We install welding, handling and spraying cells in small factories and buy in the robots for them. We now want a floor-mounted six-axis industrial robot arm of our own, to run from the control cabinet that we already buy.

1. It carries 6 kg at the tool face and reaches 1,500 mm from the first axis to the centre of the wrist.
2. The arm weighs at most 170 kg and can be lifted into place by hoist.
3. The first axis swings at least 145° each way, and the wrist bends at least 100° each way.
4. The three main axes turn at 150°/s or more, and the three wrist axes at 220°/s or more.
5. Repeatability is ±0.05 mm.
6. The cabinet gives 220 V at 3.7 kVA, with 24 V and 5 V DC.
7. If the power fails, the arm stays where it is. If the control fails at full speed and load, each main axis is stopped, and only cheap parts need renewing.
8. It works indoors among dust, spatter and splashes: IP54.
9. The tool face follows ISO 9409-1-50-4-M6. Our floor plates have four M16 anchors on a 340 mm square.
10. Twelve 24 V signal lines for tool equipment are available at the elbow. No cables lie outside the arm beyond it.
11. The arm knows its position after a month switched off, and a fitter can reset every axis's zero without measuring equipment.
12. We need 400 a year, at a build cost of up to EUR 9,000 without the cabinet.
13. We mill, turn, grind, saw and assemble in house. Suppliers nearby mould plastics and rubber, forge, cast, extrude, weld, press and cut sheet, print parts, make circuit boards and coat.

## Design

### What 6 kg at 1.5 m asks of the joints
I set J2 195 mm ahead of J1 and 464 up, J3 595 further, and the wrist centre 690 forward of J3 and 174 above it. Stretched out, that is 195 + 595 + 712 = 1,502 mm. The tool face lies another 144 mm on.

With a level forearm the payload alone asks 6 × 9.81 × 0.834 = 49 N m of J3. With the links' own weight I estimate 158 N m on J3 and 470 on J2. For J1 I estimate 105 kg m² with the motor's rotor, so reaching 190°/s (3.3 rad/s) in 0.3 s takes 105 × 3.3 / 0.3 = 1,160 N m.

### Where the heavy drives sit
The J3 motor could stay at the shoulder and work the forearm through a parallel link. Motor and reducer weigh 8.2 kg, so at the elbow they cost J2 only 8.2 × 9.81 × 0.595 = 48 N m. J2 can afford that, and I save the links and their bearings. J2 needs no balancer either.

The wrist motors could sit behind the elbow and drive through nested shafts and bevel gears. Placed in the forearm's head and the wrist body, they load J3 by 1.33 × 9.81 × (0.566 + 0.690) = 16 N m. I accept that for the simpler gearing, though it uses up J3's margin.

### Six reducers, four motor sizes
A precision planetary gearbox with 3 arc minutes of play would let the wrist move 1,500 × 0.00087 = 1.3 mm. I use cycloidal reducers on J1 to J3 and strain wave units in the wrist. Their own bearings carry each joint, and J5 has a second bearing on the far side of its fork.

| Axis | Motor | Ratio | Rated / peak | Top speed |
|---|---|---|---|---|
| J1 | 1.5 kW | 120 | 580 / 1,700 N m | 190°/s |
| J2 | 1.5 kW | 121 | 580 / 1,700 N m | 173°/s |
| J3 | 750 W | 121 | 167 / 410 N m | 223°/s |
| J4 | 400 W | 80 | 56 / 168 N m | 250°/s |
| J5 | 200 W | 96 | 34 / 74 N m | 270°/s |
| J6 | 200 W | 50 | 22 / 56 N m | 336°/s |

J2's rating is 6 N m × 121 at 80% efficiency. The payload asks J5 for 6 × 9.81 × 0.144 = 8.5 N m. J1 and J2 share one reducer type, and J5 and J6 one motor, which helps the price.

Friction carries the torque at the J2 output. Twelve M10 screws at 38 kN on a 104 mm circle grip 12 × 38,000 × 0.052 × 0.15 = 3,560 N m, against a peak of 1,700 and 2,100 in a crash. They bear on bare iron, because paint would creep.

### Iron up to the elbow, aluminium beyond
Base, turret and lower arm are ductile iron; elbow, forearm and wrist are A356 aluminium. In the lower arm, with its 6 mm walls, I estimate ±80 MPa where the side walls meet the hubs. That is too much for cast aluminium over years, so iron wins there despite its weight. In the forearm an emergency stop brings about 365 N m. A tube of Ø90 with 5.5 mm walls then sees at most 13 MPa, and A356 bears some 50 for years, so aluminium is ample.

At 400 a year a permanent die at perhaps EUR 40,000 adds EUR 100 to each casting in its first year, while a sand pattern at a tenth of that adds EUR 10. Sand also takes the cores that these hollow links need. So the links and covers are sand cast, with 1.2° of draft and 3 mm of stock on machined faces. The reducer seats are machined to H7. Round parts are turned, and plates and gaskets are laser-cut without tools.

### Getting the cables past turning joints
A hollow J1 drive would let the cables rise through the middle, but it needs its motor beside the axis and another gear stage. I keep the motor on the axis. Seven 7.5 mm trunks roll in a loop in the ring-shaped channel round the reducer, and the innermost bends at 8 diameters.

A conduit then runs through the hollow lower arm to the elbow, with free loops across J2 and J3. Beyond the elbow everything lies inside. This is why the J4 motor stands beside its axis and drives a hollow unit by belt. Four leads pass through an acetal sleeve and twist over 550 mm: 180° / 0.55 m = 327° a metre, against 360 allowed. The twelve user lines end at a socket behind the elbow.

### Stopping a runaway arm
Stretched out at full speed, link and rotor bring about 580 J to J1's stop, 370 J to J2's and 110 J to J3's. J1 has a Ø25 peg under the turret, which meets nylon blocks 24 mm thick on the base. A block gives way at about 42 kN, and that protects the peg: 42,000 × 8.5 / 1,686 mm³ = 212 MPa at its root, below ductile iron's yield of about 250. J2 and J3 strike steel-faced polyurethane blocks. Two M4 screws hold each block, so renewing one is cheap.

Every motor has a brake. J2's holds 12 × 121 = 1,450 N m, and J3's 3.2 × 121 = 387.

### Keeping dirt out and grease in
The motors have no shaft seals. Lip seals guard the J1, J2, J3 and J6 motors, and belts keep the other two away from the grease. A dust seal of 330 × 344 mm runs between turret and base. Most covers close on 1 mm rubber squeezed to 0.85.

### Finding zero again
A 10 mm pin sets J2 and J3, and a stepped key in 6 mm slots sets the others. Absolute encoders keep count on a lithium cell in the base. At 0.2 mA, a 2,400 mAh cell lasts 12,000 hours.

### Building and servicing it
The base gets its J1 reducer and trunks first. The dressed turret goes on and is screwed down through the J1 motor's seat, before seal and motor close it. The J2 drive and lower arm follow. Elbow and wrist are built on the bench, then joined, wired, greased, covered and zeroed. The trunks can be renewed only with the turret off.

### Check against the brief
- **Reach:** met, 1,502 mm for 1,500.
- **Payload:** to be tested. With the forearm tipped down some 20°, J3's load rises to about 167 N m, all of its rating, and a load whose centre lies beyond the tool face goes over it. So I have the controller lengthen its ramps at full load and reach; by how much, the test has to show. Ramps don't ease the standing load, so the J3 reducer's life must be worked out, and a larger one drawn if it falls short.
- **Mass:** missed. The arm weighs 190 kg, 20 over; the iron links are the price of strength and cheap castings. The turret must be cast in A356 too, with thicker walls, a deeper lug round a steel J1 peg, and steel under the screw heads; whether that sheds the 20 kg, plus what the base's thicker corner adds, has to be worked out.
- **Hoisting:** to be tested. The turret has threads for three M10 eye bolts, which take 170 kg each at 45°, and one sling bears on the lower arm, so a padded sleeve for it comes in the box.
- **Swing and bend:** met, 165° and 115° each way (asked: 145° and 100°).
- **Speeds:** met; the slowest are J2 at 173°/s, over 150, and J4 at 250°/s, over 220.
- **Repeatability:** to be tested.
- **Supply:** to be tested. The motors' ratings add up to 4.55 kW, so they cannot all run at full power together. J1's ramp alone ends at 1,160 × 3.3 = 3.8 kW, so gentler ramps must be found for 3.7 kVA.
- **Power failure:** met while the belts hold. The J4 and J5 brakes act through theirs. A snapped one could drop the tool, and the reducers' inputs have no room for brakes. So the manual has the belts renewed in good time and the tool propped before anyone reaches under it. Whether the reducers' drag holds it with 6 kg on is to be tested with the belts off; if not, the housings must make room for brakes.
- **Runaway:** missed on J1 and J3, and neither shown nor tested yet on J2. J1's blow may make the base's rear box yield slightly at one corner, which is why the base is ductile and not grey iron. That corner must be thickened until 42 kN leaves it below yield; by how much, and at what weight, has to be worked out. J3's block, with 24 kN at 103 mm, brakes the forearm at some 170 rad/s². The payload alone then puts 6 × 170 × 0.834 × 0.68 = 580 N m on J4's bearing, all it takes, and the forearm's own mass comes on top, so I must design softer, longer blocks or a larger bearing.
- **IP54:** to be tested.
- **Tool face:** met. A plain Ø87 flange would shut out a tool that centres on the standard's smaller outside diameter, so the last 6 mm step down to Ø63. The screws' heads lie 0.5 mm below the step's foot, and J6's zero slot is in the rim behind it. The screws' pockets notch the step, but leave about 60% of its edge to centre on.
- **Anchors:** met, four Ø18 holes on a 340 mm square.
- **User lines and hidden cables:** met, by a 12-pole socket and leads inside the forearm.
- **Position memory and zeroing:** memory met, 12,000 hours to a month's 720; the zeroing pin and key aren't in the model yet and must be drawn.
- **Cost:** not costed. Sand patterns, laser-cut plates and shared drives serve it; quotes must show whether EUR 9,000 is kept.

The model below doesn't yet have the A356 turret, the base's thicker corner, the softer J3 blocks or larger J4 bearing, or the zeroing pin and key. All must be worked out and drawn, and the wrist go through its belt-off test, before I release it.

design.py (build123d, millimetres) builds the pieces and their assembly, and ends with product, the parts list, where each made piece names the folder of its shop programs. Its other words: bodies: what moves as one, the first standing still; joins: how the copies of a body hold; joints: a tree, each at 0 in the pose drawn; couples: gears, screws, belts and cables; cables: drawn only; order: each copy with the way it comes from, and how far; show: about six seconds of the product at work; stands: false if it is held, hung or bolted down; mounted: what a wall, door or bench holds; yearly: how many are made in a year; spec: the ratings, loads, sizes and flows of such a product; drives: what moves each axis; tools: tool points with their payload; tolerances: datums, sizes and fits that matter, by piece. Part 1 of 5:

FILE: design.py
"""J1 is the z axis and the arm faces -x. The J2 and J3 motors lie on the near side (-y), the lower arm on the far side.
Castings are drawn as they leave the sand (outside less core), and then machined feature by feature."""

import math
from functools import cache
from typing import NamedTuple

from build123d import *


# ---------------------------------------------------------------- axes
SHOULDER_X, SHOULDER_Z = -195, 464  # J2
ARM_LENGTH = 595  # J2 to J3
ARM_LEAN = 44.8
FOREARM_RISE = 174  # J3 to the J4 axis
FOREARM_LENGTH = 690  # J3 to the wrist centre
FLANGE_DROP = 144  # wrist centre to the tool face
ELBOW_X = SHOULDER_X + ARM_LENGTH * math.sin(math.radians(ARM_LEAN))
ELBOW_Z = SHOULDER_Z + ARM_LENGTH * math.cos(math.radians(ARM_LEAN))
WRIST_X, WRIST_Z = ELBOW_X - FOREARM_LENGTH, ELBOW_Z + FOREARM_RISE

# ---------------------------------------------------------------- shop sizes
DRAFT = 1.2  # degrees, on all castings
SLOPE = math.tan(math.radians(DRAFT))
STOCK = 3  # on machined faces of castings
LEAD = 0.5  # lead-in chamfer of seats and pilots
EDGE_BREAK = 0.4  # chamfer of cut edges that a hand can meet
RING_LEAD, SEAL_LEAD, SEAL_ANGLE = 2, 1, 30  # length and angle of the lead-in where an O-ring or a lip seal enters its bore
SEAL_SLOPE = math.tan(math.radians(SEAL_ANGLE))
PILOT_PLAY = 0.04  # comes off a pilot's diameter
GEARED_PLAY = 0.02  # ground pilots of motors and cycloidal reducers, in H7 seats
BEARING_GRIP, BEARING_PLAY = 0.01, 0.01  # inner rings are pressed on and outer rings slide; the large bearing takes twice as much of each
GASKET, GASKET_GAP = 1, 0.85  # sheet of 50 Shore A, and the gap it is squeezed to
PITCH = {3: 0.5, 4: 0.7, 5: 0.8, 6: 1, 8: 1.25, 10: 1.5, 12: 1.75}
CLEARANCE = {3: 3.4, 4: 4.5, 5: 5.5, 6: 6.6, 8: 9, 10: 11}
HEAD = {3: 5.5, 4: 7, 5: 8.5, 6: 10, 8: 13, 10: 16}  # ISO 4762
KEY_SIZE = {3: 2.5, 4: 3, 5: 4, 6: 5, 8: 6, 10: 8}
SUNK_HEAD = 2.24  # ISO 10642, times the thread
DRILL_POINT = 140
GAUGE_SLOT = 6  # an axis is at zero when a stepped key of this thickness lies in the slots of both its links

UP, DOWN = Vector(0, 0, 1), Vector(0, 0, -1)
NEAR, FAR = Vector(0, -1, 0), Vector(0, 1, 0)
FRONT, REAR = Vector(-1, 0, 0), Vector(1, 0, 0)
STANDING, HANGING = (Align.CENTER, Align.CENTER, Align.MIN), (Align.CENTER, Align.CENTER, Align.MAX)


# ---------------------------------------------------------------- features
def on(way, point=(0, 0, 0)):
    """The plane through a point that looks along one of the six ways."""
    return Plane(point, x_dir=FAR if abs(way.X) > 0.5 else REAR, z_dir=way)


def side(y):
    """A plane for side outlines, in x and z."""
    return on(NEAR, (0, y, 0))


def at(way, point=(0, 0, 0), spin=0):
    """The place of a part whose z axis looks along `way`."""
    return on(way, point).location * Rot(0, 0, spin)


def polar(r, angle):
    return r * math.cos(math.radians(angle)), r * math.sin(math.radians(angle))


def circle_of(way, centre, pcd, count, start=0):
    """Points on a bolt circle."""
    return [on(way, centre).from_local_coords(polar(pcd / 2, start + 360 * k / count)) for k in range(count)]


class Holes(NamedTuple):
    """Like holes that enter a face which looks along `way`."""

    way: Vector
    mouths: list
    d: float
    depth: float
    kind: str = "drill"  # or "tap", "ream"
    through: bool = False
    counterbore: tuple = ()  # diameter, depth
    fine: float = 0  # pitch of a fine thread

    @property
    def pitch(self):
        return self.fine or PITCH[self.d]

    @property
    def drill(self):
        return {"drill": self.d, "ream": self.d - 0.2}.get(self.kind) or round(self.d - self.pitch + 0.001, 1)

    @property
    def drilled(self):
        """Depth of the drill's full diameter."""
        return self.depth + (0 if self.through or self.kind == "drill" else 1 if self.kind == "ream" else 2 * self.pitch)

    def places(self, lift=0):
        return [on(self.way, Vector(p) + self.way * lift).location for p in self.mouths]

    def threads(self):
        return [{"male": False, "d": self.d, "pitch": self.pitch, "from": tuple(Vector(p)), "to": tuple(Vector(p) - self.way * self.depth)} for p in self.mouths]


class Cut(NamedTuple):
    """A milled face, pocket or seat: round (a diameter) or (width, height, corner radius), rising from its floor along `way`."""

    way: Vector
    floor: tuple
    size: object
    height: float
    fit: bool = False  # H7, with a lead-in
    sealed: float = 0  # length of the slender lead-in that a seal passes

    @property
    def plane(self):
        return on(self.way, self.floor)


def drill(*patterns):
    """Drills, taps or reams the patterns into the part being built."""
    tools = []
    for h in patterns:
        r, core = h.d / 2, h.drill / 2
        mouth = [(h.counterbore[0] / 2, 0), (h.counterbore[0] / 2, -h.counterbore[1]), (r, -h.counterbore[1])] if h.counterbore else [(r, 0)]
        pilot = [(core, -h.depth), (core, -h.drilled)] if h.drilled > h.depth else []
        point = 0 if h.through else core / math.tan(math.radians(DRILL_POINT / 2))
        tool = turned([(0, 0), *mouth, (r, -h.depth), *pilot, (0, -h.drilled - point)])
        tools += [place * tool for place in h.places()]
    add(tools, mode=Mode.SUBTRACT)


def mill(*cuts):
    """Mills the cuts into the part being built."""
    tools = []
    for c in cuts:
        if isinstance(c.size, tuple):
            tools.append(Solid.extrude(oblong(on(c.way, c.floor), *c.size).face(), c.way * c.height))
        else:
            r = c.size / 2
            mouth = [(r, c.height - (c.sealed or LEAD)), (r + (c.sealed * SEAL_SLOPE or LEAD), c.height)] if c.fit else [(r, c.height)]
            tools.append(turned([(0, 0), (r, 0), *mouth, (0, c.height)], on(c.way, c.floor)))
    add(tools, mode=Mode.SUBTRACT)


def flats(plane):
    """The faces of the part being built that lie in a plane and look its way."""
    return [f for f in faces().filter_by(plane) if abs(plane.to_local_coords(f.center()).Z) < 0.01 and f.normal_at().dot(plane.z_dir) > 0]


def rims(*planes):
    """The outer edges of the faces in these planes."""
    return ShapeList(e for plane in planes for f in flats(plane) for e in f.outer_wire().edges())


def openings(*planes):
    """The edges of the holes and pockets that open in these planes."""
    return ShapeList(e for plane in planes for f in flats(plane) for wire in f.inner_wires() for e in wire.edges())


def blend(solid, radius, where):
    """Adds a solid to the part being built, and rounds the seam between them where its middle passes the test."""
    add(solid)
    fillet([e for e in edges(Select.NEW) if where(e.center())], radius)


def outline(plane, *corners):
    """A closed outline; a corner is (u, v) or (u, v, radius)."""
    if sum(a[0] * b[1] - b[0] * a[1] for a, b in zip(corners, corners[1:] + corners[:1])) < 0:
        corners = corners[::-1]
    with BuildSketch(plane) as shape:
        Polygon(*[c[:2] for c in corners], align=None)
        for u, v, r in (c for c in corners if len(c) > 2 and c[2]):
            fillet(shape.vertices().sort_by_distance((u, v, 0))[0], r)
    return shape.sketch


def oblong(plane, width, height, radius=0):
    return outline(plane, *[(i * width / 2, j * height / 2, radius) for i, j in ((-1, -1), (1, -1), (1, 1), (-1, 1))])


def shrunk(corners, by):
    """The corners of a convex outline, moved inward."""
    points = [Vector(*c[:2]) for c in corners]
    middle = sum(points, Vector()) / len(points)
    normals = [Vector(a.Y - b.Y, b.X - a.X).normalized() for a, b in zip(points, points[1:] + points[:1])]
    normals = [n if n.dot(middle - p) > 0 else -n for n, p in zip(normals, points)]
    moved = [p + (m + n) * (by / (1 + m.dot(n))) for p, m, n in zip(points, normals[-1:] + normals, normals)]
    return [(p.X, p.Y, *[max(r - by, 1.5) for r in c[2:]]) for p, c in zip(moved, corners)]


def turned(section, plane=Plane.XY):
    """A section of (radius, height) corners, revolved about the plane's normal."""
    with BuildPart() as body:
        revolve(outline(Plane(plane.origin, plane.x_dir, -plane.y_dir), *section), Axis(plane.origin, plane.z_dir))
    return body.part


def drawn(shape, way, length, taper=DRAFT):
    """An outline drawn out from the parting with its draft."""
    prism = Solid.extrude(shape.face(), way * length)
    return prism.draft([f for f in prism.faces() if abs(f.normal_at().dot(way)) < 0.5], on(way, shape.face().center()), taper)


def boss(way, foot, d, length, edge=0):
    """A round boss with draft and a rounded edge."""
    return turned([(0, 0), (d / 2 + length * SLOPE, 0), (d / 2, length, edge), (0, length)], on(way, foot))


def slab(corners, near, far, parting=0, edge=0):
    """A side outline drawn both ways from the parting, to y = near and y = far."""
    shape = outline(side(parting), *corners)
    with BuildPart() as body:
        add([drawn(shape, way, abs(y - parting)) for way, y in ((NEAR, near), (FAR, far)) if y != parting])
        if edge:
            fillet([e for f in body.faces().filter_by(Plane.XZ) if abs(f.center().Y - parting) > 0.1 for e in f.edges()], edge)
    return body.part


def block(xs, ys, zs):
    return Solid.make_box(xs[1] - xs[0], ys[1] - ys[0], zs[1] - zs[0], Plane((xs[0], ys[0], zs[0])))


def faceted(*points):
    """The body that plane facets span over the points."""
    with BuildPart() as body:
        ConvexPolyhedron([tuple(p) for p in points])
    return body.part


class Motor(NamedTuple):
    """A housed AC servo motor. Its origin is the flange's face, the shaft points to +z, and its sockets or its leads' outlet lie on +x."""

    frame: float
    corner: float  # diameter over the corners
    notch: float  # room for the flange's screws
    flange: float
    length: float
    pilot: float
    pilot_height: float
    pcd: float
    screw: int
    shaft: float
    shaft_length: float
    key: tuple  # width, height, length
    end_screw: int
    rotor: tuple  # diameter, length
    encoder: tuple  # width, length
    leads: tuple = ()  # diameters of the power and encoder leads of a motor that has no sockets
    encoder_way: tuple = (1, 0, 0)  # where the encoder's socket looks


class Cycloidal(NamedTuple):
    """A solid cycloidal reducer. Its origin is the flange's seat, and the output looks to +z."""

    flange_d: float
    flange: float
    pcd: float
    screw: int
    body: float  # both pilots
    back: float  # pilot behind the seat
    front: float
    output_d: float
    output: float  # output face over the seat
    output_pcd: float
    output_screw: int
    output_count: int
    dowel: tuple  # diameter, length, radius
    carrier: tuple  # diameter, how far behind the seat
    hub: float  # input gear
    pinion: float


class Hollow(NamedTuple):
    """A closed, greased strain wave unit with a hollow input shaft and a crossed roller output, each on its own bearings.
    Its origin is the flange's seat, and the output looks to +z."""

    flange_d: float
    flange: float
    pcd: float
    screw: int
    body: float  # both pilots
    back: float  # body behind the seat
    output_d: float
    output: float  # output face over the seat
    output_pcd: float
    output_screw: int
    output_count: int
    recess: float  # in the output face
    bore: float
    shaft: float
    input_d: float
    input: float  # input face behind the seat
    input_pcd: float
    input_screw: int


class StrainWave(NamedTuple):
    """A cup-type strain wave unit with a crossed roller output. Its origin is the output face, which looks to +z."""

    length: float
    flange_d: float
    flange: tuple  # depths of its two faces
    pcd: float
    screw: int
    count: int
    body: float
    nose: float
    output_d: float
    output: float  # thickness
    output_pcd: float
    output_screw: int


LARGE_MOTOR = Motor(156, 204, 26, 14, 150, 130, 5, 180, 10, 22, 55, (6, 6, 32), 6, (80, 80), (70, 55))  # J1
SHOULDER_MOTOR = LARGE_MOTOR._replace(encoder_way=(0, 1, 0))  # J2
ELBOW_MOTOR = Motor(80, 105, 14, 8, 112, 70, 3, 90, 6, 19, 35, (6, 6, 20), 6, (46, 55), (60, 28), (7.5, 5))  # J3
ROLL_MOTOR = Motor(60, 80, 10.5, 7, 110, 50, 3, 70, 5, 14, 30, (5, 5, 10), 5, (34, 55), (52, 22), (6.5, 5))  # J4
WRIST_MOTOR = ROLL_MOTOR._replace(length=90, rotor=(34, 32), leads=(5, 5))  # J5, J6
OUTLET, OUTLET_WIDTH, LEAD_OFFSETS = (45, 62), 20, (-6, 6)  # flying leads leave a low outlet, this far behind the flange, along the housing
LARGE_REDUCER = Cycloidal(222, 14, 206, 8, 190, 22, 44, 160, 56, 104, 10, 12, (8, 20, 70), (150, 26), 40, 22)  # J1, J2
ELBOW_REDUCER = Cycloidal(145, 12, 134, 5, 124, 18, 36, 105, 44, 72, 8, 8, (6, 16, 44), (100, 21), 30, 16)  # J3
CASE_SCREWS = 16
# J4's crossed roller takes 580 N m. Stretched out with 6 kg, the forearm asks 105 at rest, 310 when J1 and J2 ramp together in 0.3 s, and 365 on their brakes.
ROLL_REDUCER = Hollow(147, 11, 132, 5, 115, 32.5, 97, 25, 72, 5, 12, 49, 36, 44, 54, 39.5, 45, 4)  # J4, size 32
BEND_REDUCER = Hollow(95, 8, 84, 3, 74, 25.5, 62, 19, 46, 4, 8, 31, 21, 26, 34, 31.5, 27.5, 3)  # J5, size 20
HOLLOW_SCREWS, INPUT_SCREWS, INPUT_THREAD = 12, 6, 4.5
RECESS_DEPTH, RECESS_SPIGOT, SHAFT_RELIEF = 2, 1.5, (1.5, 2)  # a link is centred in the output's recess, and relieved round the shaft's end and over it
TWIST_REDUCER = StrainWave(36, 107, (24, 34), 97, 4, 8, 96, 10, 73, 17, 62, 5)  # J6
WAVE_OUTPUT_SCREWS, WAVE_PITCH_D, WAVE_PILOT, WAVE_PIN = 8, 50.8, 60, (4, 10)
# 5M belts
BELT_PITCH, BELT_WIDTH, BELT_LAND, BELT_BACK = 5, 9, 0.572, 1.168
SMALL_TEETH, ROLL_TEETH, BEND_TEETH, PULLEY_WIDTH = 25, 40, 30, 13
ROLL_BELT_TEETH, ROLL_CENTRES = 66, 82.9
BEND_BELT_TEETH, BEND_CENTRES = 77, 123.7
# small bought parts
PLUG_D, PLUG_PITCH, PLUG_COLLAR = 10, 1, 14  # DIN 908
CORD, GROOVE = 2, (2.7, 1.5)  # O-rings
# Stop blocks: length along the blow, width, height. Stretched out with 6 kg at full speed, link and rotor bring 580 J on J1, 370 J on J2 and 110 J on J3.
# The J1 peg sinks 17 into its nylon block, which gives way at 42 kN and so keeps the peg's root to 210 MPa.
# The J2 and J3 blocks are squeezed by 23 and 11, short of their screws, with 41 and 24 kN. A block is renewed after such a crash.
J1_BLOCK, J2_BLOCK, J3_BLOCK = (24, 56, 12), (45, 30, 24), (24, 30, 20)
STOP_SCREW_IN, STOP_SCREW_GRIP, STOP_CORNER, OVERRUN = 6, 14, 5, 2  # the J2 and J3 stops are met so many degrees past the range, and J1's one degree past
J1_RANGE, J2_BACK, J2_FORWARD, J3_RANGE = 165, 70, 95, (-30, 130)
BONDED_WASHER = (4.5, 7, 1)  # for M4: bore, outside, thickness
DIAMOND_PLAY = 0.05  # comes off a diamond pin's head, which then takes 0.12 of error in its distance from the pilot
RUBBER_GRIP = 0.8  # grommets and bushes are so much larger than their holes
BUNG, BUNG_HOLE, LANE = (82, 15), 4.5, 2.8  # outside, length; it grips each of four leads in a hole of its own, so far off both middle planes
CONDUIT_D, TRUNK_D, LEAD_D = 28.5, 7.5, 5
CLAMP_SIZE, CLAMP_AXIS, CLAMP_SCREWS = (38, 16, 36), 19, 28  # takes the conduit, or the seven trunks in their guard
BLOCK_PITCH, BLOCK_WIDTH, BLOCK_HEIGHT, TURRET_COLUMNS, ELBOW_COLUMNS = 16, 42, 24, 7, 5  # a column for each motor, and one for the user's lines
TURRET_BLOCK_SCREWS, ELBOW_BLOCK_SCREWS = (6, 48), (-26, 26)
FITTING_THREAD, FITTING_PITCH, FITTING_FLOOR, FITTING_FACE = 32, 1.5, 4, 50
HARNESS, GROMMET_LEADS = [(12, -5.4), (10, 6.4)], [(9, 3.7), (6, -5.2)]  # power and signal: diameter, offset
SPOT_FACE = (8, 2)  # for an M4 screw's bonded washer
SKIRT_SEAL, SHOULDER_SEAL, ELBOW_SEAL, ROLL_SEAL, TWIST_SEAL = (330, 344, 7), (40, 62, 7), (30, 47, 7), (120, 140, 8), (14, 24, 7)
SKIRT_LIP = 1  # the free lip stands this far inside its track
STUB_BEARING = (60, 78, 10)


def case_holes(reducer, way, centre, depth):
    return Holes(way, circle_of(way, centre, reducer.pcd, CASE_SCREWS, 180 / CASE_SCREWS), reducer.screw, depth, "tap")


def hollow_case_holes(reducer, way, centre, depth, through=False):
    return Holes(way, circle_of(way, centre, reducer.pcd, HOLLOW_SCREWS), reducer.screw, depth, "tap", through)


def motor_holes(motor, way, centre, depth, through=False):
    return Holes(way, circle_of(way, centre, motor.pcd, 4, 45), motor.screw, depth, "tap", through)


def output_holes(reducer, way, centre, depth):
    return Holes(way, circle_of(way, centre, reducer.output_pcd, reducer.output_count, 180 / reducer.output_count), CLEARANCE[reducer.output_screw], depth, through=True)


def output_dowel(reducer, way, centre):
    d, length, radius = reducer.dowel
    return Holes(way, circle_of(way, centre, 2 * radius, 1), d, length / 2 + 0.5, "ream")


def grease_port(way, mouth, depth):
    return Holes(way, [mouth], PLUG_D, depth, "tap", True, fine=PLUG_PITCH)


def pair(middle, along, distance):
    return [Vector(middle) + along * (k * distance / 2) for k in (-1, 1)]


def gauge_slot(way, floor, length, along, height=4):
    size = (length, GAUGE_SLOT) if abs(along.dot(on(way).x_dir)) > 0.5 else (GAUGE_SLOT, length)
    return Cut(way, floor, (*size, 2), height)


def stop_screws(size, z=0):
    """A stop block stands on z = 0; its struck face is x = 0, and its back lies toward +x."""
    return pair((size[0] - STOP_SCREW_IN, 0, z), FAR, size[1] - 2 * STOP_SCREW_IN - 2)


def stop_threads(way, size, places):
    return Holes(way, [(place * Pos(p)).position for place in places for p in stop_screws(size)], 4, 7, "tap")


def stop_pair(way, centre, radius, angles):
    """Two blocks back to back about a level axis; their struck faces lie on the rays at these angles."""
    rays = [Vector(polar(1, a)[0], 0, polar(1, a)[1]) for a in angles]
    return [Plane(Vector(centre) + ray * radius, ray.cross(turn), way).location for ray, turn in zip(rays, (FAR, NEAR))]


def stop_wedge(size, places):
    """Side outline of the lug between the backs of two blocks."""
    corners = [(place * Pos(size[0], k * size[1] / 2)).position for place in places for k in (-1, 1)]
    return [(p.X, p.Z, 2) for p in corners]


# ---------------------------------------------------------------- base: origin on the floor, on J1
DRUM_R, DRUM_TOP, BASE_WALL = 171, 148, 8
BASE_FLOOR, BOX_FLOOR = 19, 10  # the channel's floor is 16 thick: it leads the tilting moment from the pedestal to the feet
BASE_PARTING = 3
FOOT_REACH, FOOT_HALF, FOOT_ROOT_HALF, FOOT_CORNER, FOOT_THICK, FOOT_RIB, FOOT_RIB_TOP = 263, 41, 53, 18, 22, 8, 54
ANCHOR_SQUARE, ANCHOR_HOLE = 340, 18
BOX_REAR, BOX_HALF, BOX_TOP, BOX_STEP, BOX_RAMP = 345, 106, 135, 115, (255, 274)
STOP_RIB_HALF = 31
STOP_WEB, J1_BLOCK_X, J1_BLOCK_Z, J1_BLOCK_SCREWS = 19, 174, 126, (40, 50)  # the screws stand outside the peg's path
STOP_RIDGE_TOP = J1_BLOCK_Z + J1_BLOCK[2] - 1
PANEL_X, PANEL_Z, PANEL_SIZE, PANEL_OPENING, PANEL_SCREWS = 311, 69, (182, 108), (158, 84), (170, 96)
J1_SEAT, PEDESTAL_R, GREASE_FLOOR, GREASE_WALL = 104, 114, 73, 7
CHANNEL_R = 138  # the trunks' rolling loop
GUIDE_Z, GUIDE_SCREW_R, GUIDE_LUGS = 142, 150, (-52, 9, 70)  # the loop's guide lies on three lugs
DRAIN_AT = Vector(39, 161, GREASE_FLOOR + 5)  # J1 grease outlet, on the far side
BASE_STUD_AT = Vector(PANEL_X - 15, -70, 37)  # the casting's own earth stud
SEAL_TRACK, TRACK_LEAD = 10, 1  # on the drum, under the turret's skirt

BASE_SOLES = [Cut(DOWN, (*polar(192, 45 + 90 * k), 0), (140, 140, 5), STOCK + 1) for k in range(4)]
BASE_REAR_FACE = Cut(REAR, (BOX_REAR, 0, PANEL_Z), (230, 150, 5), STOCK + 2)
BASE_PANEL_SEAT = Cut(REAR, (PANEL_X, 0, PANEL_Z), (PANEL_SIZE[0] + 3, PANEL_SIZE[1] + 3, 9), BOX_REAR - PANEL_X)
BASE_PANEL_HOLES = Holes(REAR, [(PANEL_X, i * PANEL_SCREWS[0] / 2, PANEL_Z + j * PANEL_SCREWS[1] / 2) for i in (-1, 0, 1) for j in (-1, 1)], 5, 10, "tap")
BASE_J1_FACE = Cut(UP, (0, 0, J1_SEAT), 2 * PEDESTAL_R + 10, STOCK + 1)
BASE_J1_SEAT = Cut(UP, (0, 0, J1_SEAT - LARGE_REDUCER.back - 2), LARGE_REDUCER.body, LARGE_REDUCER.back + 2, fit=True, sealed=RING_LEAD)
BASE_J1_HOLES = case_holes(LARGE_REDUCER, UP, (0, 0, J1_SEAT), 18)
ANCHORS = circle_of(UP, (0, 0, FOOT_THICK), ANCHOR_SQUARE * math.sqrt(2), 4, 45)
FOOT_TOP = Plane.XY.offset(FOOT_THICK)
BASE_ANCHOR_FACES = [Cut(UP, tuple(p + DOWN * 2), 32, 3) for p in ANCHORS]
BASE_ANCHOR_HOLES = Holes(UP, [p + DOWN * 2 for p in ANCHORS], ANCHOR_HOLE, FOOT_THICK - 2, through=True)
BASE_DOWEL_HOLES = Holes(DOWN, [(*polar(208, a), 0) for a in (140, 320)], 10, FOOT_THICK, "ream", True)
BASE_CLAMP_AT = Vector(0, CHANNEL_R + CLAMP_AXIS, BASE_FLOOR + CLAMP_SIZE[0] / 2 + 2)
BASE_CLAMP_HOLES = Holes(FAR, pair((0, DRUM_R, BASE_CLAMP_AT.Z), UP, CLAMP_SCREWS), CLEARANCE[4], DRUM_R - BASE_CLAMP_AT.Y, through=True, counterbore=SPOT_FACE)
BASE_GUIDE_FACE = Cut(UP, (0, 0, GUIDE_Z), 2 * (GUIDE_SCREW_R + 9.5), STOCK + 1)
BASE_GUIDE_HOLES = Holes(UP, [(*polar(GUIDE_SCREW_R, a), GUIDE_Z) for a in GUIDE_LUGS], 4, 10, "tap")
J1_STOPS = [Pos(J1_BLOCK_X, k * (STOP_WEB + J1_BLOCK[0]) / 2, J1_BLOCK_Z) for k in (-1, 1)]  # on a ledge in each of the rib's flanks, open above and on the outer side
J1_BLOCK_HOLES = Holes(UP, [(x, 0, J1_BLOCK[2]) for x in J1_BLOCK_SCREWS], CLEARANCE[4], J1_BLOCK[2], through=True)
BASE_STOP_POCKETS = [Cut(UP, (J1_BLOCK_X + J1_BLOCK[1] / 2, k * (STOP_WEB + STOP_RIB_HALF) / 2, J1_BLOCK_Z), (J1_BLOCK[1] + 9, STOP_RIB_HALF, 4.5), J1_BLOCK[2]) for k in (-1, 1)]
BASE_STOP_HOLES = Holes(UP, [(place * Pos(x, 0)).position for place in J1_STOPS for x in J1_BLOCK_SCREWS], 4, 9, "tap")
BASE_DRAIN_FACE = Cut(FAR, tuple(DRAIN_AT), PLUG_COLLAR + 4, 9)
BASE_DRAIN = Holes(FAR, [DRAIN_AT], PLUG_D, 11, "tap", fine=PLUG_PITCH)
BASE_DRAIN_WAY = Holes(FAR, [DRAIN_AT], 8, 84, through=True)
BASE_STUD_FACE = Cut(REAR, tuple(BASE_STUD_AT + Vector(0, 1, 2)), (16, 20, 5.5), STOCK + 1)
BASE_STUD_HOLE = Holes(REAR, [BASE_STUD_AT], 4, 6, "tap")
BASE_EARTH_HOLE = Holes(UP, [(330, 79, BOX_TOP)], 4, 6, "tap")
BASE_TAG_HOLE = Holes(UP, [(281, 8, BOX_TOP)], 4, 4, "tap")
BASE_ZERO_MARK = Cut(UP, (*polar(DRUM_R + 3, 197), DRUM_TOP - 16), 16, 17)
BASE_GAUGE_SLOT = gauge_slot(FAR, (0, DRUM_R - 5, DRUM_TOP - SEAL_TRACK - 6), 20, UP)


def base_foot():
    root, knee = 150, FOOT_REACH - FOOT_CORNER
    plan = [(root, -FOOT_ROOT_HALF), (knee, -FOOT_HALF, 6), (FOOT_REACH, FOOT_CORNER - FOOT_HALF, 6)]
    plan = outline(Plane.XY.offset(BASE_PARTING), *plan, *[(c[0], -c[1], *c[2:]) for c in plan[::-1]])
    with BuildPart() as foot:
        add(drawn(plan, UP, FOOT_THICK - BASE_PARTING))
        add(drawn(plan, DOWN, BASE_PARTING + STOCK))
        for hand in (1, -1):  # a rib along each edge
            rib = ((root + 3, FOOT_THICK - 1), (knee - 5, FOOT_THICK - 1), (root + 9, FOOT_RIB_TOP))
            middle = [FOOT_HALF + (FOOT_ROOT_HALF - FOOT_HALF) * (knee - u) / (knee - root) - 1 - FOOT_RIB / 2 for u, z in rib]
            add(faceted(*[(u, hand * (v + k * (FOOT_RIB / 2 - (z - FOOT_THICK) * SLOPE)), z) for (u, z), v in zip(rib, middle) for k in (1, -1)]))
    return foot.part


@cache
def base_outside():
    rise = DRUM_TOP - BASE_PARTING
    with BuildPart() as base:
        plan = outline(Plane.XY.offset(BASE_PARTING), (100, -BOX_HALF), (BOX_REAR + STOCK + 1, -BOX_HALF), (BOX_REAR + STOCK + 1, BOX_HALF), (100, BOX_HALF))
        add(drawn(plan, UP, BOX_TOP - BASE_PARTING))  # connector box, stepped down under the turret's box
        extrude(outline(side(0), (90, BOX_STEP), (BOX_RAMP[0], BOX_STEP), (BOX_RAMP[1] + 19, BOX_TOP + 20), (90, BOX_TOP + 20)), 120, both=True, mode=Mode.SUBTRACT)
        fillet([e for e in base.edges() if abs(e.center().Y) > 95 and e.bounding_box().min.Z > BOX_STEP - 1], 3)
        blend(turned([(0, BASE_PARTING), (DRUM_R, BASE_PARTING), (DRUM_R - rise * SLOPE, DRUM_TOP), (0, DRUM_TOP)]), 2.5, lambda p: p.Z > BASE_PARTING + 1)
        flank = [(STOP_RIB_HALF + 4, BOX_STEP - 1, 0), (STOP_RIB_HALF + 4, BOX_STEP, 0), (STOP_RIB_HALF, BOX_STEP, 3), (STOP_RIB_HALF - (BOX_TOP - BOX_STEP) * SLOPE, BOX_TOP, 2)]
        extrude(outline(on(REAR, (DRUM_R - 10, 0, 0)), *flank, *[(-y, z, r) for y, z, r in flank[::-1]]), BOX_RAMP[1] + 12 - DRUM_R)  # the J1 stop's rib
        ridge = oblong(on(UP, (J1_BLOCK_X + J1_BLOCK[1] / 2, 0, BOX_TOP)), J1_BLOCK[1], STOP_WEB + 4, 2)
        add(drawn(ridge, UP, STOP_RIDGE_TOP - BOX_TOP))  # backs the blocks' upper edges
        with PolarLocations(0, 4, 45):
            add(base_foot())
    return base.part


@cache
def base_cores():
    """The cable channel with the reducer's room and the box, and the hollow under the pedestal; each with its prints."""
    bore, inner = LARGE_REDUCER.body / 2 - STOCK, DRUM_R - BASE_WALL
    half, roof = BOX_HALF - BASE_WALL - 1, BOX_STEP - 8
    with BuildPart() as upper:
        add(turned([(0, GREASE_FLOOR), (bore, GREASE_FLOOR, 4), (bore, J1_SEAT + STOCK), (PEDESTAL_R, J1_SEAT + STOCK), (PEDESTAL_R, BASE_FLOOR, 4),
                    (inner, BASE_FLOOR, 4), (inner - 3, DRUM_TOP), (inner - 4, DRUM_TOP + 30), (0, DRUM_TOP + 30)]))
        room = outline(side(0), (125, BASE_FLOOR), (DRUM_R + 4, BASE_FLOOR), (DRUM_R + 24, BOX_FLOOR), (PANEL_X - 14, BOX_FLOOR, 4),
                       (PANEL_X - 14, BOX_TOP - 9, 4), (BOX_RAMP[1] + 3, BOX_TOP - 9), (BOX_RAMP[0] + 3, roof), (125, roof))
        extrude(room, half, both=True)
        mill_room = ((PANEL_OPENING, PANEL_X - 15, 6), ((PANEL_SIZE[0] - 2, PANEL_SIZE[1] - 2), PANEL_X + STOCK, 9))
        for (w, h), x, r in mill_room:
            with BuildSketch(on(REAR, (x, 0, PANEL_Z))):
                RectangleRounded(w, h, r)
            extrude(amount=BOX_REAR + 10 - x)
        x, y, z = DRAIN_AT  # what stays as metal: the drain's bridge, the earth stud's lug, the clamp's pad and the guide's lugs
        extrude(oblong(on(FAR, (x, PEDESTAL_R - 14, z)), 22, 22, 8), inner - PEDESTAL_R + 16, mode=Mode.SUBTRACT)
        x, y, z = BASE_STUD_AT
        extrude(outline(on(REAR, (x - 11, 0, 0)), (-half - 1, BASE_FLOOR), (y + 7, BASE_FLOOR), (y + 7, z + 7, 5), (-half - 1, z + 7)), 11 + STOCK, mode=Mode.SUBTRACT)
        extrude(oblong(on(FAR, BASE_CLAMP_AT + DOWN * 4), CLAMP_SIZE[1] + 6, CLAMP_SIZE[0] + 14, 4), BASE_WALL, mode=Mode.SUBTRACT)
        with BuildSketch(Plane.XY.offset(GUIDE_Z + STOCK)):
            with Locations(*[Rot(0, 0, a) * Pos(GUIDE_SCREW_R + 8, 0) for a in GUIDE_LUGS]):
                SlotCenterToCenter(16, 14)
        extrude(amount=-20, mode=Mode.SUBTRACT)
    ceiling = GREASE_FLOOR - GREASE_WALL
    lower = turned([(0, -25), (PEDESTAL_R - 10, -25), (PEDESTAL_R - 9, BASE_PARTING), (PEDESTAL_R - 9, ceiling, 6), (0, ceiling)])
    return upper.part, lower


def make_base():
    with BuildPart() as base:
        add(base_outside())
        add(base_cores(), mode=Mode.SUBTRACT)
        mill(*BASE_SOLES, *BASE_ANCHOR_FACES)
        drill(BASE_ANCHOR_HOLES, BASE_DOWEL_HOLES)
        mill(BASE_J1_FACE, BASE_J1_SEAT, BASE_ZERO_MARK, BASE_GUIDE_FACE, *BASE_STOP_POCKETS)
        r, foot = SKIRT_SEAL[0] / 2, DRUM_TOP - SEAL_TRACK
        add(turned([(r, foot), (DRUM_R, foot), (DRUM_R, DRUM_TOP), (r - TRACK_LEAD, DRUM_TOP), (r, DRUM_TOP - TRACK_LEAD)]), mode=Mode.SUBTRACT)
        drill(BASE_J1_HOLES, BASE_EARTH_HOLE, BASE_TAG_HOLE, BASE_GUIDE_HOLES, BASE_STOP_HOLES)
        mill(BASE_REAR_FACE, BASE_PANEL_SEAT, BASE_STUD_FACE, BASE_DRAIN_FACE, BASE_GAUGE_SLOT)
        drill(BASE_PANEL_HOLES, BASE_STUD_HOLE, BASE_DRAIN, BASE_DRAIN_WAY, BASE_CLAMP_HOLES)
        chamfer(rims(BASE_SOLES[0].plane, BASE_REAR_FACE.plane) + openings(BASE_SOLES[0].plane, BASE_REAR_FACE.plane, BASE_ANCHOR_FACES[0].plane, FOOT_TOP), EDGE_BREAK)
    return base.part


def make_j1_stop_block():
    """It runs outward along x; the peg strikes either long side"""
    with BuildPart() as stop:
        Box(J1_BLOCK[1], J1_BLOCK[0], J1_BLOCK[2], align=(Align.MIN, Align.CENTER, Align.MIN))
        drill(J1_BLOCK_HOLES)
    return stop.part


# ---------------------------------------------------------------- turret: origin as the base's
SKIRT_R, SKIRT_BOTTOM, SKIRT_TOP, DOME_R, DOME_TOP, DOME_EDGE, TURRET_WALL = 178, 140, 175, 165, 231, 20, 8
J1_OUTPUT = J1_SEAT + LARGE_REDUCER.output
J1_BOLT_FACE, J1_MOTOR_Z, J1_HUB_R, J1_NECK_R, J1_WELL_R, MOTOR_PAD_HALF = J1_OUTPUT + 22, 258, 86, 72, 62, 74
RING_R, RING_NEAR, RING_WALL, RING_FLOOR = 116, -50, 8, -6
JOINT_SEAT_Y = 50  # J2 and J3 reducers' flanges
TOWER_FAR = JOINT_SEAT_Y - STOCK
TOWER_NOSE, TOWER_NOSE_ANGLE, TOWER_SHELF, TOWER_BACK = -284, 197, 358, (-104, -92)
TOWER_TOES = ((-168, TOWER_FAR, 158), (-141, -104, 170))  # where the far and near walls meet the skirt
J2_MOTOR_Y, J2_PAD_D, J2_EAR_D, J2_EARS = -12, 168, 22, (45, 135, 180, 225, 315)
WEB_NEAR, WEB_FAR = (-119, -108), (84, 94)
WEB_PEAK, PAD_Y, PAD_REAR, PAD_TOP = 418, -122, 94, 294
FAR_WEB = [(-98, 225), (-98, 315), (-60, 356), (110, 356), (194, 253), (194, 247), (120, 225)]
WEB_RIM, WEB_RIM_HEIGHT = [(86, 346), (86, 356), *FAR_WEB[3:5], (181, 253), (105, 346)], 5
TURRET_BOX_REAR, TURRET_BOX_HALF, TURRET_BOX_Z = 252, 94, (150, 254)
LID_Z, LID_SCREWS, LID_OPENING = sum(TURRET_BOX_Z) / 2, (174, 90), (156, 72, 4)
LID_SPOTS = [(i * LID_SCREWS[0] / 6, j * LID_SCREWS[1] / 2) for i in (-3, -1, 1, 3) for j in (-1, 0, 1) if j or abs(i) == 3]
LID_GASKET, LID_RECESS = 4, 0.8  # the lid closes metal to metal, and squeezes a narrow gasket in a recess by a fifth
STOP_R, STOP_LUG_FRONT, STOP_LUG_HALF, STOP_LUG_Z, PEG_D, PEG_END, PEG_ROOT = 190.5, -207, 22, (141, 167), 25, 127, 2
J2_ZERO_R, ZERO_LUG_HALF, ZERO_LUG_TOP, ZERO_LUG_NEAR, ZERO_PIN = 131, 26, 606, 17, 10
J2_STOP_R, J2_STOP_FACES = 129, (237, 289)  # forward and backward stop
# for three DIN 580 M10 eye bolts, of 170 kg each at 45 degrees; their rings of 45 turn clear of lug, webs and motor
LIFT_BOSS_D, LIFT_POINTS = 26, [Vector(SHOULDER_X, -14, SHOULDER_Z + RING_R + 1), Vector(108, -88, 265), Vector(85, 119, 265)]
LIFT_SEAT_NEAR = LIFT_POINTS[0].Y - LIFT_BOSS_D / 2 - 3
CARRIER_Z = J1_MOTOR_Z - 11  # the J1 seal's carrier lies in the motor's seat, under its pilot
CONDUIT_FOOT = Vector(-45, 131, 262)
GROMMETS, GROMMET_HOLE = [Vector(91, 60, TURRET_BOX_Z[1] - 1), Vector(35, -91, DOME_TOP + 3)], 25  # the leads' plugs pass the holes


def at_j2(y, r=0, angle=0):
    return Vector(SHOULDER_X + polar(r, angle)[0], y, SHOULDER_Z + polar(r, angle)[1])


TURRET_HUB_FACE = Cut(DOWN, (0, 0, J1_OUTPUT - 5), 2 * J1_HUB_R + 8, STOCK + 1)
TURRET_J1_PILOT = Cut(DOWN, (0, 0, J1_OUTPUT), LARGE_REDUCER.output_d, 5, fit=True)
TURRET_SKIRT_SEAT = Cut(DOWN, (0, 0, SKIRT_BOTTOM + SKIRT_SEAL[2] + LEAD), SKIRT_SEAL[1], SKIRT_SEAL[2] + LEAD, fit=True, sealed=SEAL_LEAD)
TURRET_J1_DOWEL = output_dowel(LARGE_REDUCER, DOWN, (0, 0, J1_OUTPUT))
TURRET_GAUGE_SLOT = gauge_slot(DOWN, (0, SKIRT_R + 2, SKIRT_BOTTOM + 10), 10, FAR, 11)
TURRET_MOTOR_FACE = Cut(UP, (0, 0, J1_MOTOR_Z), (2 * MOTOR_PAD_HALF + 1, 2 * MOTOR_PAD_HALF + 1, 10), STOCK + 1)
TURRET_MOTOR_PILOT = Cut(UP, (0, 0, CARRIER_Z), LARGE_MOTOR.pilot, J1_MOTOR_Z - CARRIER_Z, fit=True, sealed=RING_LEAD - LEAD)
TURRET_BOLT_FACE = Cut(UP, (0, 0, J1_BOLT_FACE), 2 * J1_WELL_R - 2, STOCK + 0.5)
TURRET_J1_HOLES = output_holes(LARGE_REDUCER, UP, (0, 0, J1_BOLT_FACE), J1_BOLT_FACE - J1_OUTPUT)
TURRET_J1_MOTOR_HOLES = motor_holes(LARGE_MOTOR, UP, (0, 0, J1_MOTOR_Z), 18)
TURRET_FITTING_FACE = Cut(UP, tuple(CONDUIT_FOOT), FITTING_FACE, STOCK + 1)
TURRET_FITTING_CORE = Cut(UP, tuple(CONDUIT_FOOT + DOWN * 52), FITTING_THREAD - FITTING_PITCH, 52)
TURRET_FITTING_HOLE = Holes(UP, [CONDUIT_FOOT], FITTING_THREAD, 14, "tap", True, fine=FITTING_PITCH)
TURRET_GROMMET_FACES = [Cut(UP, tuple(p), GROMMET_HOLE + 5, 5) for p in GROMMETS]
TURRET_GROMMET_HOLES = Holes(UP, GROMMETS, GROMMET_HOLE, 30, through=True)
TURRET_ZERO_NOTCH = Cut(UP, (SHOULDER_X, (ZERO_LUG_NEAR + TOWER_FAR) / 2, ZERO_LUG_TOP - 3), (8, 44, 3.5), 6)
TURRET_LUG_STEP = Cut(UP, (SHOULDER_X, ZERO_LUG_NEAR - 28, LIFT_POINTS[0].Z), (2 * ZERO_LUG_HALF + 26, 56, 11), ZERO_LUG_TOP + 1 - LIFT_POINTS[0].Z)
ZERO_LUG_FACE = side(ZERO_LUG_NEAR)
TURRET_LIFT_FACES = [Cut(UP, tuple(p), LIFT_BOSS_D + 10, STOCK + 1) for p in LIFT_POINTS[1:]]
TURRET_LIFT_HOLES = [Holes(UP, points, 10, 19, "tap") for points in (LIFT_POINTS[:1], LIFT_POINTS[1:])]
TURRET_J2_FACE = Cut(FAR, tuple(at_j2(JOINT_SEAT_Y)), LARGE_REDUCER.flange_d + 5, STOCK + 1)
TURRET_J2_SEAT = Cut(FAR, tuple(at_j2(JOINT_SEAT_Y - LARGE_REDUCER.back - 2)), LARGE_REDUCER.body, LARGE_REDUCER.back + 2, fit=True, sealed=RING_LEAD)
TURRET_J2_HOLES = case_holes(LARGE_REDUCER, FAR, at_j2(JOINT_SEAT_Y), 18)
TURRET_ZERO_HOLE = Holes(FAR, [at_j2(TOWER_FAR, J2_ZERO_R, 90)], ZERO_PIN, TOWER_FAR - ZERO_LUG_NEAR, "ream", True)
J2_STOPS = stop_pair(FAR, at_j2(TOWER_FAR), J2_STOP_R, J2_STOP_FACES)
TURRET_STOP_HOLES = stop_threads(FAR, J2_BLOCK, J2_STOPS)
TURRET_BLOCK = at(FAR, (180, -50, TURRET_BOX_Z[0] + TURRET_WALL + BLOCK_WIDTH / 2))  # on the box's floor, plugs to the far side
TURRET_BLOCK_THREADS = Holes(FAR, [(x, BLOCK_WIDTH / 2, 8) for x in TURRET_BLOCK_SCREWS], 4, 10, "tap")
TURRET_BLOCK_HOLES = Holes(DOWN, [(TURRET_BLOCK * place).position for place in TURRET_BLOCK_THREADS.places(TURRET_WALL + 1)], CLEARANCE[4], TURRET_WALL + 1, through=True, counterbore=SPOT_FACE)
TURRET_CLAMP_AT = Vector(164, TURRET_BOX_HALF - 8, 179)
TURRET_CLAMP_HOLES = Holes(FAR, pair(TURRET_CLAMP_AT + FAR * 8, UP, CLAMP_SCREWS), CLEARANCE[4], 8, through=True)
TURRET_J2_MOTOR_FACE = Cut(NEAR, tuple(at_j2(J2_MOTOR_Y)), J2_PAD_D + 2, STOCK + 1)
TURRET_EAR_FACES = [Cut(NEAR, tuple(at_j2(J2_MOTOR_Y, LARGE_MOTOR.pcd / 2, a)), J2_EAR_D + 4, STOCK + 1) for a in J2_EARS]
TURRET_J2_MOTOR_PILOT = Cut(NEAR, tuple(at_j2(J2_MOTOR_Y + 7)), LARGE_MOTOR.pilot, 7, fit=True)
TURRET_SEAL_SEAT = Cut(NEAR, tuple(at_j2(6)), SHOULDER_SEAL[1], 8, fit=True, sealed=SEAL_LEAD)
TURRET_GEAR_WAY = Cut(FAR, tuple(at_j2(-3)), 50, 15, fit=True)
TURRET_J2_MOTOR_HOLES = motor_holes(LARGE_MOTOR, NEAR, at_j2(J2_MOTOR_Y), 18)
TURRET_J2_VENT = grease_port(NEAR, at_j2(J2_MOTOR_Y, LARGE_MOTOR.pcd / 2 - 1, 180), 39)
TURRET_PAD_FACE = Cut(NEAR, (-5, PAD_Y, 270), (224, 68, 11), STOCK + 1)
TURRET_PAD_HOLES = Holes(NEAR, [*[(x, PAD_Y, 284) for x in (-95, -41, 13, 80)], *[(x, PAD_Y, 251) for x in (-69, -15, 63)]], 8, 9, "tap")
J1_GREASE_AT = Vector(3, PAD_Y, 245)
TURRET_GREASE_FACE = Cut(NEAR, tuple(J1_GREASE_AT + FAR * 2), PLUG_COLLAR + 2, 2)
TURRET_GREASE_PORT = Holes(NEAR, [J1_GREASE_AT + FAR * 2], PLUG_D, 11, "tap", fine=PLUG_PITCH)
TURRET_GREASE_WAY = Holes(NEAR, [J1_GREASE_AT + FAR * 2 + DOWN * 1.8], 5, 60, through=True)  # opens under the seal's carrier
TURRET_GAUGE_HOLES = Holes(NEAR, pair((SHOULDER_X, ZERO_LUG_NEAR, SHOULDER_Z + J2_ZERO_R), REAR, 28), 4, 7, "tap")
TURRET_PLATE_HOLES = Holes(NEAR, [(x, -TURRET_BOX_HALF, z) for x in (171, 241) for z in (188, 237)], 3, 4, "tap")
TURRET_LID_FACE = Cut(REAR, (TURRET_BOX_REAR, 0, LID_Z), (210, 126, 5), STOCK + 3)
TURRET_LID_RECESS = Cut(REAR, (TURRET_BOX_REAR - LID_RECESS, 0, LID_Z), (*[v + 2 * LID_GASKET + 2 for v in LID_OPENING[:2]], LID_OPENING[2] + LID_GASKET + 1), LID_RECESS)
TURRET_LID_HOLES = Holes(REAR, [(TURRET_BOX_REAR, y, LID_Z + z) for y, z in LID_SPOTS], 4, 8, "tap")


def ring_outline(y, inset):
    """The shoulder ring, squared off below to the tower's shelf."""
    r, shelf, back = RING_R - inset, TOWER_SHELF + inset * 0.8, TOWER_BACK[1] - inset * 1.5
    front, rear = at_j2(0, r, TOWER_NOSE_ANGLE), at_j2(0, r, -math.degrees(math.acos((back - SHOULDER_X) / r)))
    nose = front.X - (front.Z - shelf) * math.tan(math.radians(-TOWER_NOSE_ANGLE))
    with BuildSketch(side(y)) as ring:
        with BuildLine():
            ThreePointArc((rear.X, rear.Z), (SHOULDER_X, SHOULDER_Z + r), (front.X, front.Z))
            Polyline((front.X, front.Z), (nose, shelf), (back, shelf), (back, rear.Z))
        make_face()
        fillet(ring.vertices().filter_by(lambda v: v.Y < shelf + 1 or v.X > back - 1), 5)
    return ring.sketch

def turret_tower():
    """Two walls that spread from the ring to the skirt, with a scoop between them."""
    (far_x, far_y, toe), (near_x, near_y, foot) = TOWER_TOES
    top, back = TOWER_SHELF + 3, TOWER_BACK[0] + 5
    with BuildPart() as tower:
        add(faceted((TOWER_NOSE + 1.5, far_y, top), (TOWER_NOSE + 0.2, 0, top), (TOWER_NOSE + 1.5, RING_NEAR, top), (back, RING_NEAR, top), (back, far_y, top),
                    (far_x, far_y, toe), (far_x - 4, 0, toe), (near_x, near_y, foot), (back, near_y, foot), (back, far_y, toe)))
        add(turret_scoop(), mode=Mode.SUBTRACT)
    return tower.part


def turret_scoop(front=-300):
    roof, low = TOWER_SHELF - 11, SKIRT_TOP - 8
    walls = ((roof, -248, RING_NEAR + 9), (low, -104, TOWER_TOES[1][1] + 11))
    return faceted(*[(x, y, z) for z, back, near in walls for x in (front, back) for y in (near, TOWER_FAR - 11)])


@cache
def turret_outside():
    low, high = TURRET_BOX_Z
    back = TOWER_BACK[0]
    with BuildPart() as turret:
        add(turned([(0, SKIRT_BOTTOM), (SKIRT_R, SKIRT_BOTTOM), (SKIRT_R, SKIRT_TOP, 3), (DOME_R, SKIRT_TOP + 5, 4), (DOME_R, DOME_TOP, DOME_EDGE), (60, DOME_TOP + 8), (0, DOME_TOP + 8)]))
        rear = TURRET_BOX_REAR + STOCK + 1  # cable box and stop lug
        blend(slab([(60, low - 1), (rear, low - 1), (rear, high + 1), (60, high + 1)], -TURRET_BOX_HALF, TURRET_BOX_HALF, edge=2), 3.5, lambda p: abs(p.Y) > TURRET_BOX_HALF - 0.5)
        (under, over), root = STOP_LUG_Z, PEG_D / 2 + 0.4
        blend(slab([(STOP_LUG_FRONT, under), (-165, under), (-165, over), (STOP_LUG_FRONT, over, 5)], -STOP_LUG_HALF, STOP_LUG_HALF, edge=3), 3, lambda p: p.Z > under + 4)
        peg = [(0, PEG_END), (PEG_D / 2, PEG_END + 0.4, 1), (root, under, PEG_ROOT), (root + PEG_ROOT + 0.2, under), (root + PEG_ROOT + 0.2, under + 2), (0, under + 2)]
        add(turned(peg, on(UP, (-STOP_R, 0, 0))))  # the J1 stop's peg
        with BuildPart() as ring:
            add([drawn(ring_outline(0, 0), NEAR, -RING_NEAR), drawn(ring_outline(0, 0), FAR, TOWER_FAR)])
            add(drawn(ring_outline(RING_FLOOR, RING_WALL + 1), NEAR, 50, -DRAFT), mode=Mode.SUBTRACT)  # the motor's recess
            fillet([e for e in ring.edges() if abs(e.center().Y - RING_NEAR) < 0.1], 2)
        blend(turret_tower(), 6, lambda p: p.Y < RING_NEAR - 10 and p.Z > SKIRT_TOP + 6 and TOWER_TOES[1][0] < p.X < back)
        add(boss(NEAR, at_j2(RING_FLOOR + 1), J2_PAD_D, RING_FLOOR + 1 - J2_MOTOR_Y + STOCK))  # motor pad, with four ears for the screws and one for the grease plug
        add([boss(NEAR, at_j2(RING_FLOOR + 1, LARGE_MOTOR.pcd / 2, a), J2_EAR_D, RING_FLOOR + 1 - J2_MOTOR_Y + STOCK) for a in J2_EARS])
        add(boss(FAR, at_j2(TOWER_FAR - 1), LARGE_REDUCER.flange_d + 2, 2 * STOCK + 1))  # reducer pad
        add(boss(NEAR, at_j2(-2), LARGE_MOTOR.pilot - 8, 20), mode=Mode.SUBTRACT)
        bore = LARGE_REDUCER.body / 2 - STOCK
        add(turned([(0, 10), (78, 10, 5), (79, 27.5), (bore - 0.6, 27.5), (bore, 55), (0, 55)], on(FAR, at_j2(0))), mode=Mode.SUBTRACT)
        # zeroing lug over the ring; its near part is milled down to a seat for an eye bolt
        left, right, root = SHOULDER_X - ZERO_LUG_HALF, SHOULDER_X + ZERO_LUG_HALF, SHOULDER_Z + RING_R - 4
        add(slab([(left - 1, root), (right + 1, root), (right + 1, ZERO_LUG_TOP + 0.5), (left - 1, ZERO_LUG_TOP + 0.5)], LIFT_SEAT_NEAR, TOWER_FAR))
        add(drawn(oblong(on(NEAR, (SHOULDER_X, RING_FLOOR + 1, root - 12)), LIFT_BOSS_D, 26, 4), NEAR, RING_FLOOR - 2 - LIFT_SEAT_NEAR))
        add(drawn(outline(side(TOWER_FAR), *stop_wedge(J2_BLOCK, J2_STOPS)), FAR, J2_BLOCK[2]))  # the J2 stop's lug
        # cross wall and the two webs beside the J1 motor
        add(slab([(back - 2, 200), (TOWER_BACK[1], 200), (TOWER_BACK[1], WEB_PEAK - 6), (back + 6, WEB_PEAK - 6), (back - 2, WEB_PEAK - 12)], WEB_NEAR[1], 0))
        add(slab([(back - 2, 200), (TOWER_BACK[1], 200), (TOWER_BACK[1], 316), (back - 2, 316)], 0, WEB_FAR[1]))
        web = [(back, 205), (PAD_REAR, 205), (PAD_REAR, PAD_TOP), (back + 11, WEB_PEAK), (back, WEB_PEAK - 8)]
        add(drawn(outline(side(WEB_NEAR[1]), *web), NEAR, WEB_NEAR[1] - WEB_NEAR[0]))
        pad = [(back + 0.5, 205), (PAD_REAR - 0.5, 205), (PAD_REAR - 0.5, PAD_TOP - 0.5), (back + 0.5, PAD_TOP - 0.5)]
        blend(drawn(outline(side(WEB_NEAR[0]), *pad), NEAR, WEB_NEAR[0] - PAD_Y + STOCK), 3, lambda p: p.Y < PAD_Y - STOCK + 0.1)
        add(drawn(outline(side(WEB_FAR[0]), *FAR_WEB), FAR, WEB_FAR[1] - WEB_FAR[0]))
        add(drawn(outline(side(WEB_FAR[0]), *WEB_RIM), NEAR, WEB_RIM_HEIGHT))
        near, (x, y, z), half = *LIFT_POINTS[1:], LIFT_BOSS_D / 2  # bosses for the eye bolts
        add(boss(UP, near + DOWN * 40, LIFT_BOSS_D, 40 + STOCK))
        add(drawn(outline(side(WEB_FAR[1] - 1), (x - half, 205), (x + half, 205), (x + half, z + STOCK), (x - half, z + STOCK)), FAR, y + half - WEB_FAR[1]))
        extrude(oblong(Plane.XY.offset(DOME_TOP - 6), 2 * MOTOR_PAD_HALF, 2 * MOTOR_PAD_HALF, 12), J1_MOTOR_Z + STOCK - DOME_TOP + 6)
        add(block((J1_GREASE_AT.X - 9, J1_GREASE_AT.X + 9), (WEB_NEAR[1] - 2, -70), (DOME_TOP - 2, J1_MOTOR_Z - 3)))  # carries the grease way
        x, y, z = CONDUIT_FOOT  # the conduit's boss
        add(drawn(outline(side(WEB_FAR[1] - 1), (x - 23, 200), (x + 23, 200), (x + 23, z + STOCK), (x - 23, z + STOCK)), FAR, y + 22 - WEB_FAR[1]))
    return turret.part


@cache
def turret_cores():
    """The hollow of dome, tower and box, and the well under the J1 motor; each with its prints."""
    low, high = TURRET_BOX_Z
    inner, hub_face, roof = DOME_R - TURRET_WALL, J1_OUTPUT - 5 - STOCK, DOME_TOP - TURRET_WALL
    with BuildPart() as hollow:
        add(turned([(0, SKIRT_BOTTOM - 1), (SKIRT_R - 8, SKIRT_BOTTOM - 1), (SKIRT_R - 8, SKIRT_TOP - 12, 4), (inner, SKIRT_TOP - 5, 4), (inner, roof + 1, DOME_EDGE - TURRET_WALL),
                    (J1_NECK_R, roof + 6, 8), (J1_NECK_R, J1_BOLT_FACE + 6), (J1_HUB_R, J1_BOLT_FACE - 8), (J1_HUB_R, hub_face), (77, hub_face), (77, J1_OUTPUT - STOCK), (0, J1_OUTPUT - STOCK)]))
        for front, floor in ((J1_HUB_R + 4, low + 8), (MOTOR_PAD_HALF + 3, LID_Z)):  # the box, which reaches over the hub to the motor's pad
            add(block((front, TURRET_BOX_REAR - 12), (8 - TURRET_BOX_HALF, TURRET_BOX_HALF - 8), (floor, high - 8)))
        add(boss(DOWN, LIFT_POINTS[1], LIFT_BOSS_D, 32, 4), mode=Mode.SUBTRACT)
        with BuildSketch(on(REAR, (TURRET_BOX_REAR - 13, 0, LID_Z))):
            RectangleRounded(*LID_OPENING)
        extrude(amount=45)
        roof = TOWER_SHELF - 4
        add(faceted(*[(x, y, z) for z, front, near in ((roof, -242, RING_NEAR + 9), (215, -130, -80)) for x in (front, TOWER_BACK[0]) for y in (near, TOWER_FAR - 10)]))
    well = turned([(0, J1_OUTPUT - 4), (24, J1_OUTPUT - 4), (25, J1_BOLT_FACE + STOCK), (J1_WELL_R, J1_BOLT_FACE + STOCK), (J1_WELL_R, J1_MOTOR_Z + 10), (0, J1_MOTOR_Z + 10)])
    return hollow.part, well


def make_turret():
    with BuildPart() as turret:
        add(turret_outside())
        add(turret_cores(), mode=Mode.SUBTRACT)
        mill(TURRET_HUB_FACE, TURRET_J1_PILOT, TURRET_SKIRT_SEAT, TURRET_GAUGE_SLOT)
        drill(TURRET_J1_DOWEL, TURRET_BLOCK_HOLES)
        mill(TURRET_MOTOR_FACE, TURRET_MOTOR_PILOT, TURRET_BOLT_FACE, TURRET_FITTING_FACE, TURRET_FITTING_CORE, *TURRET_GROMMET_FACES, TURRET_LUG_STEP, TURRET_ZERO_NOTCH, *TURRET_LIFT_FACES)
        drill(TURRET_J1_HOLES, TURRET_J1_MOTOR_HOLES, TURRET_FITTING_HOLE, TURRET_GROMMET_HOLES, *TURRET_LIFT_HOLES)
        mill(TURRET_J2_FACE, TURRET_J2_SEAT, TURRET_GEAR_WAY)
        drill(TURRET_J2_HOLES, TURRET_ZERO_HOLE, TURRET_STOP_HOLES, TURRET_CLAMP_HOLES)
        mill(TURRET_J2_MOTOR_FACE, *TURRET_EAR_FACES, TURRET_J2_MOTOR_PILOT, TURRET_SEAL_SEAT, TURRET_PAD_FACE, TURRET_GREASE_FACE)
        drill(TURRET_J2_MOTOR_HOLES, TURRET_J2_VENT, TURRET_PAD_HOLES, TURRET_GREASE_PORT, TURRET_GREASE_WAY, TURRET_GAUGE_HOLES, TURRET_PLATE_HOLES)
        mill(TURRET_LID_FACE, TURRET_LID_RECESS)
        drill(TURRET_LID_HOLES)
        pad, seat, bosses = TURRET_PAD_FACE.plane, TURRET_LUG_STEP.plane, TURRET_LIFT_FACES[0].plane
        free = rims(pad).sort_by(Axis.Z)[1:] + rims(seat).sort_by(Axis.Y)[:-1]  # the others lie in inside corners
        free += rims(bosses).filter_by(lambda e: not 0 < e.center().Y < LIFT_POINTS[2].Y - LIFT_BOSS_D / 2)
        free += rims(ZERO_LUG_FACE).filter_by(lambda e: abs(e.center().X - SHOULDER_X) > ZERO_PIN)
        holes = openings(pad, seat, bosses, ZERO_LUG_FACE).filter_by(lambda e: e.radius < PLUG_COLLAR / 2)
        chamfer(free + rims(TURRET_J2_FACE.plane, TURRET_LID_FACE.plane) + holes, EDGE_BREAK)
    return turret.part


# ---------------------------------------------------------------- lower arm: origin on J2, x toward J3
ARM_FACE_Y, ARM_NEAR, ARM_PARTING, ARM_SHOULDER, ARM_FAR, ARM_WALL = 74, 82, 106, 146, 178, 6  # depths
ARM_CHAMFER = 26
ARM_ROWS = [(50, -90, 92), (130, -78, 88), (210, -65, 84), (290, -58, 80), (370, -57, 76), (450, -60, 73), (510, -65, 71), (565, -72, 72)]  # x, lower and upper edge
J2_OUTPUT_Y, J3_OUTPUT_Y = JOINT_SEAT_Y + LARGE_REDUCER.output, JOINT_SEAT_Y + ELBOW_REDUCER.output
J2_HUB_R, J2_HUB_Y, J3_HUB_R, J3_HUB_Y = 111, 126, 85, 112
ARM_MOUTHS = ((76, 150), (ARM_LENGTH - 56, ARM_LENGTH - 135))  # the slanted ends, from hub to back
ARM_WEBS, ARM_WEB_R = ((92, -76, 84), (ARM_LENGTH - 72, -60, 66)), 16  # a web blends the side walls into each hub: x, lower and upper end
J3_ZERO_R, ZERO_BOSS_D = 103, 36
ARM_LUG, ARM_LUG_DROP, ARM_LUG_Y = (52, 31), 14, 54  # two lugs strike the J2 stop; each falls away behind its struck face
ARM_LUG_FACES = (J2_STOP_FACES[1] - 90 + J2_BACK + OVERRUN, J2_STOP_FACES[0] - 90 - J2_FORWARD - OVERRUN)
EYE_R, J3_FOLD_FACE, LUG_FAR = 13, 60, 72  # the elbow's eye and its folding lug strike the J3 stop
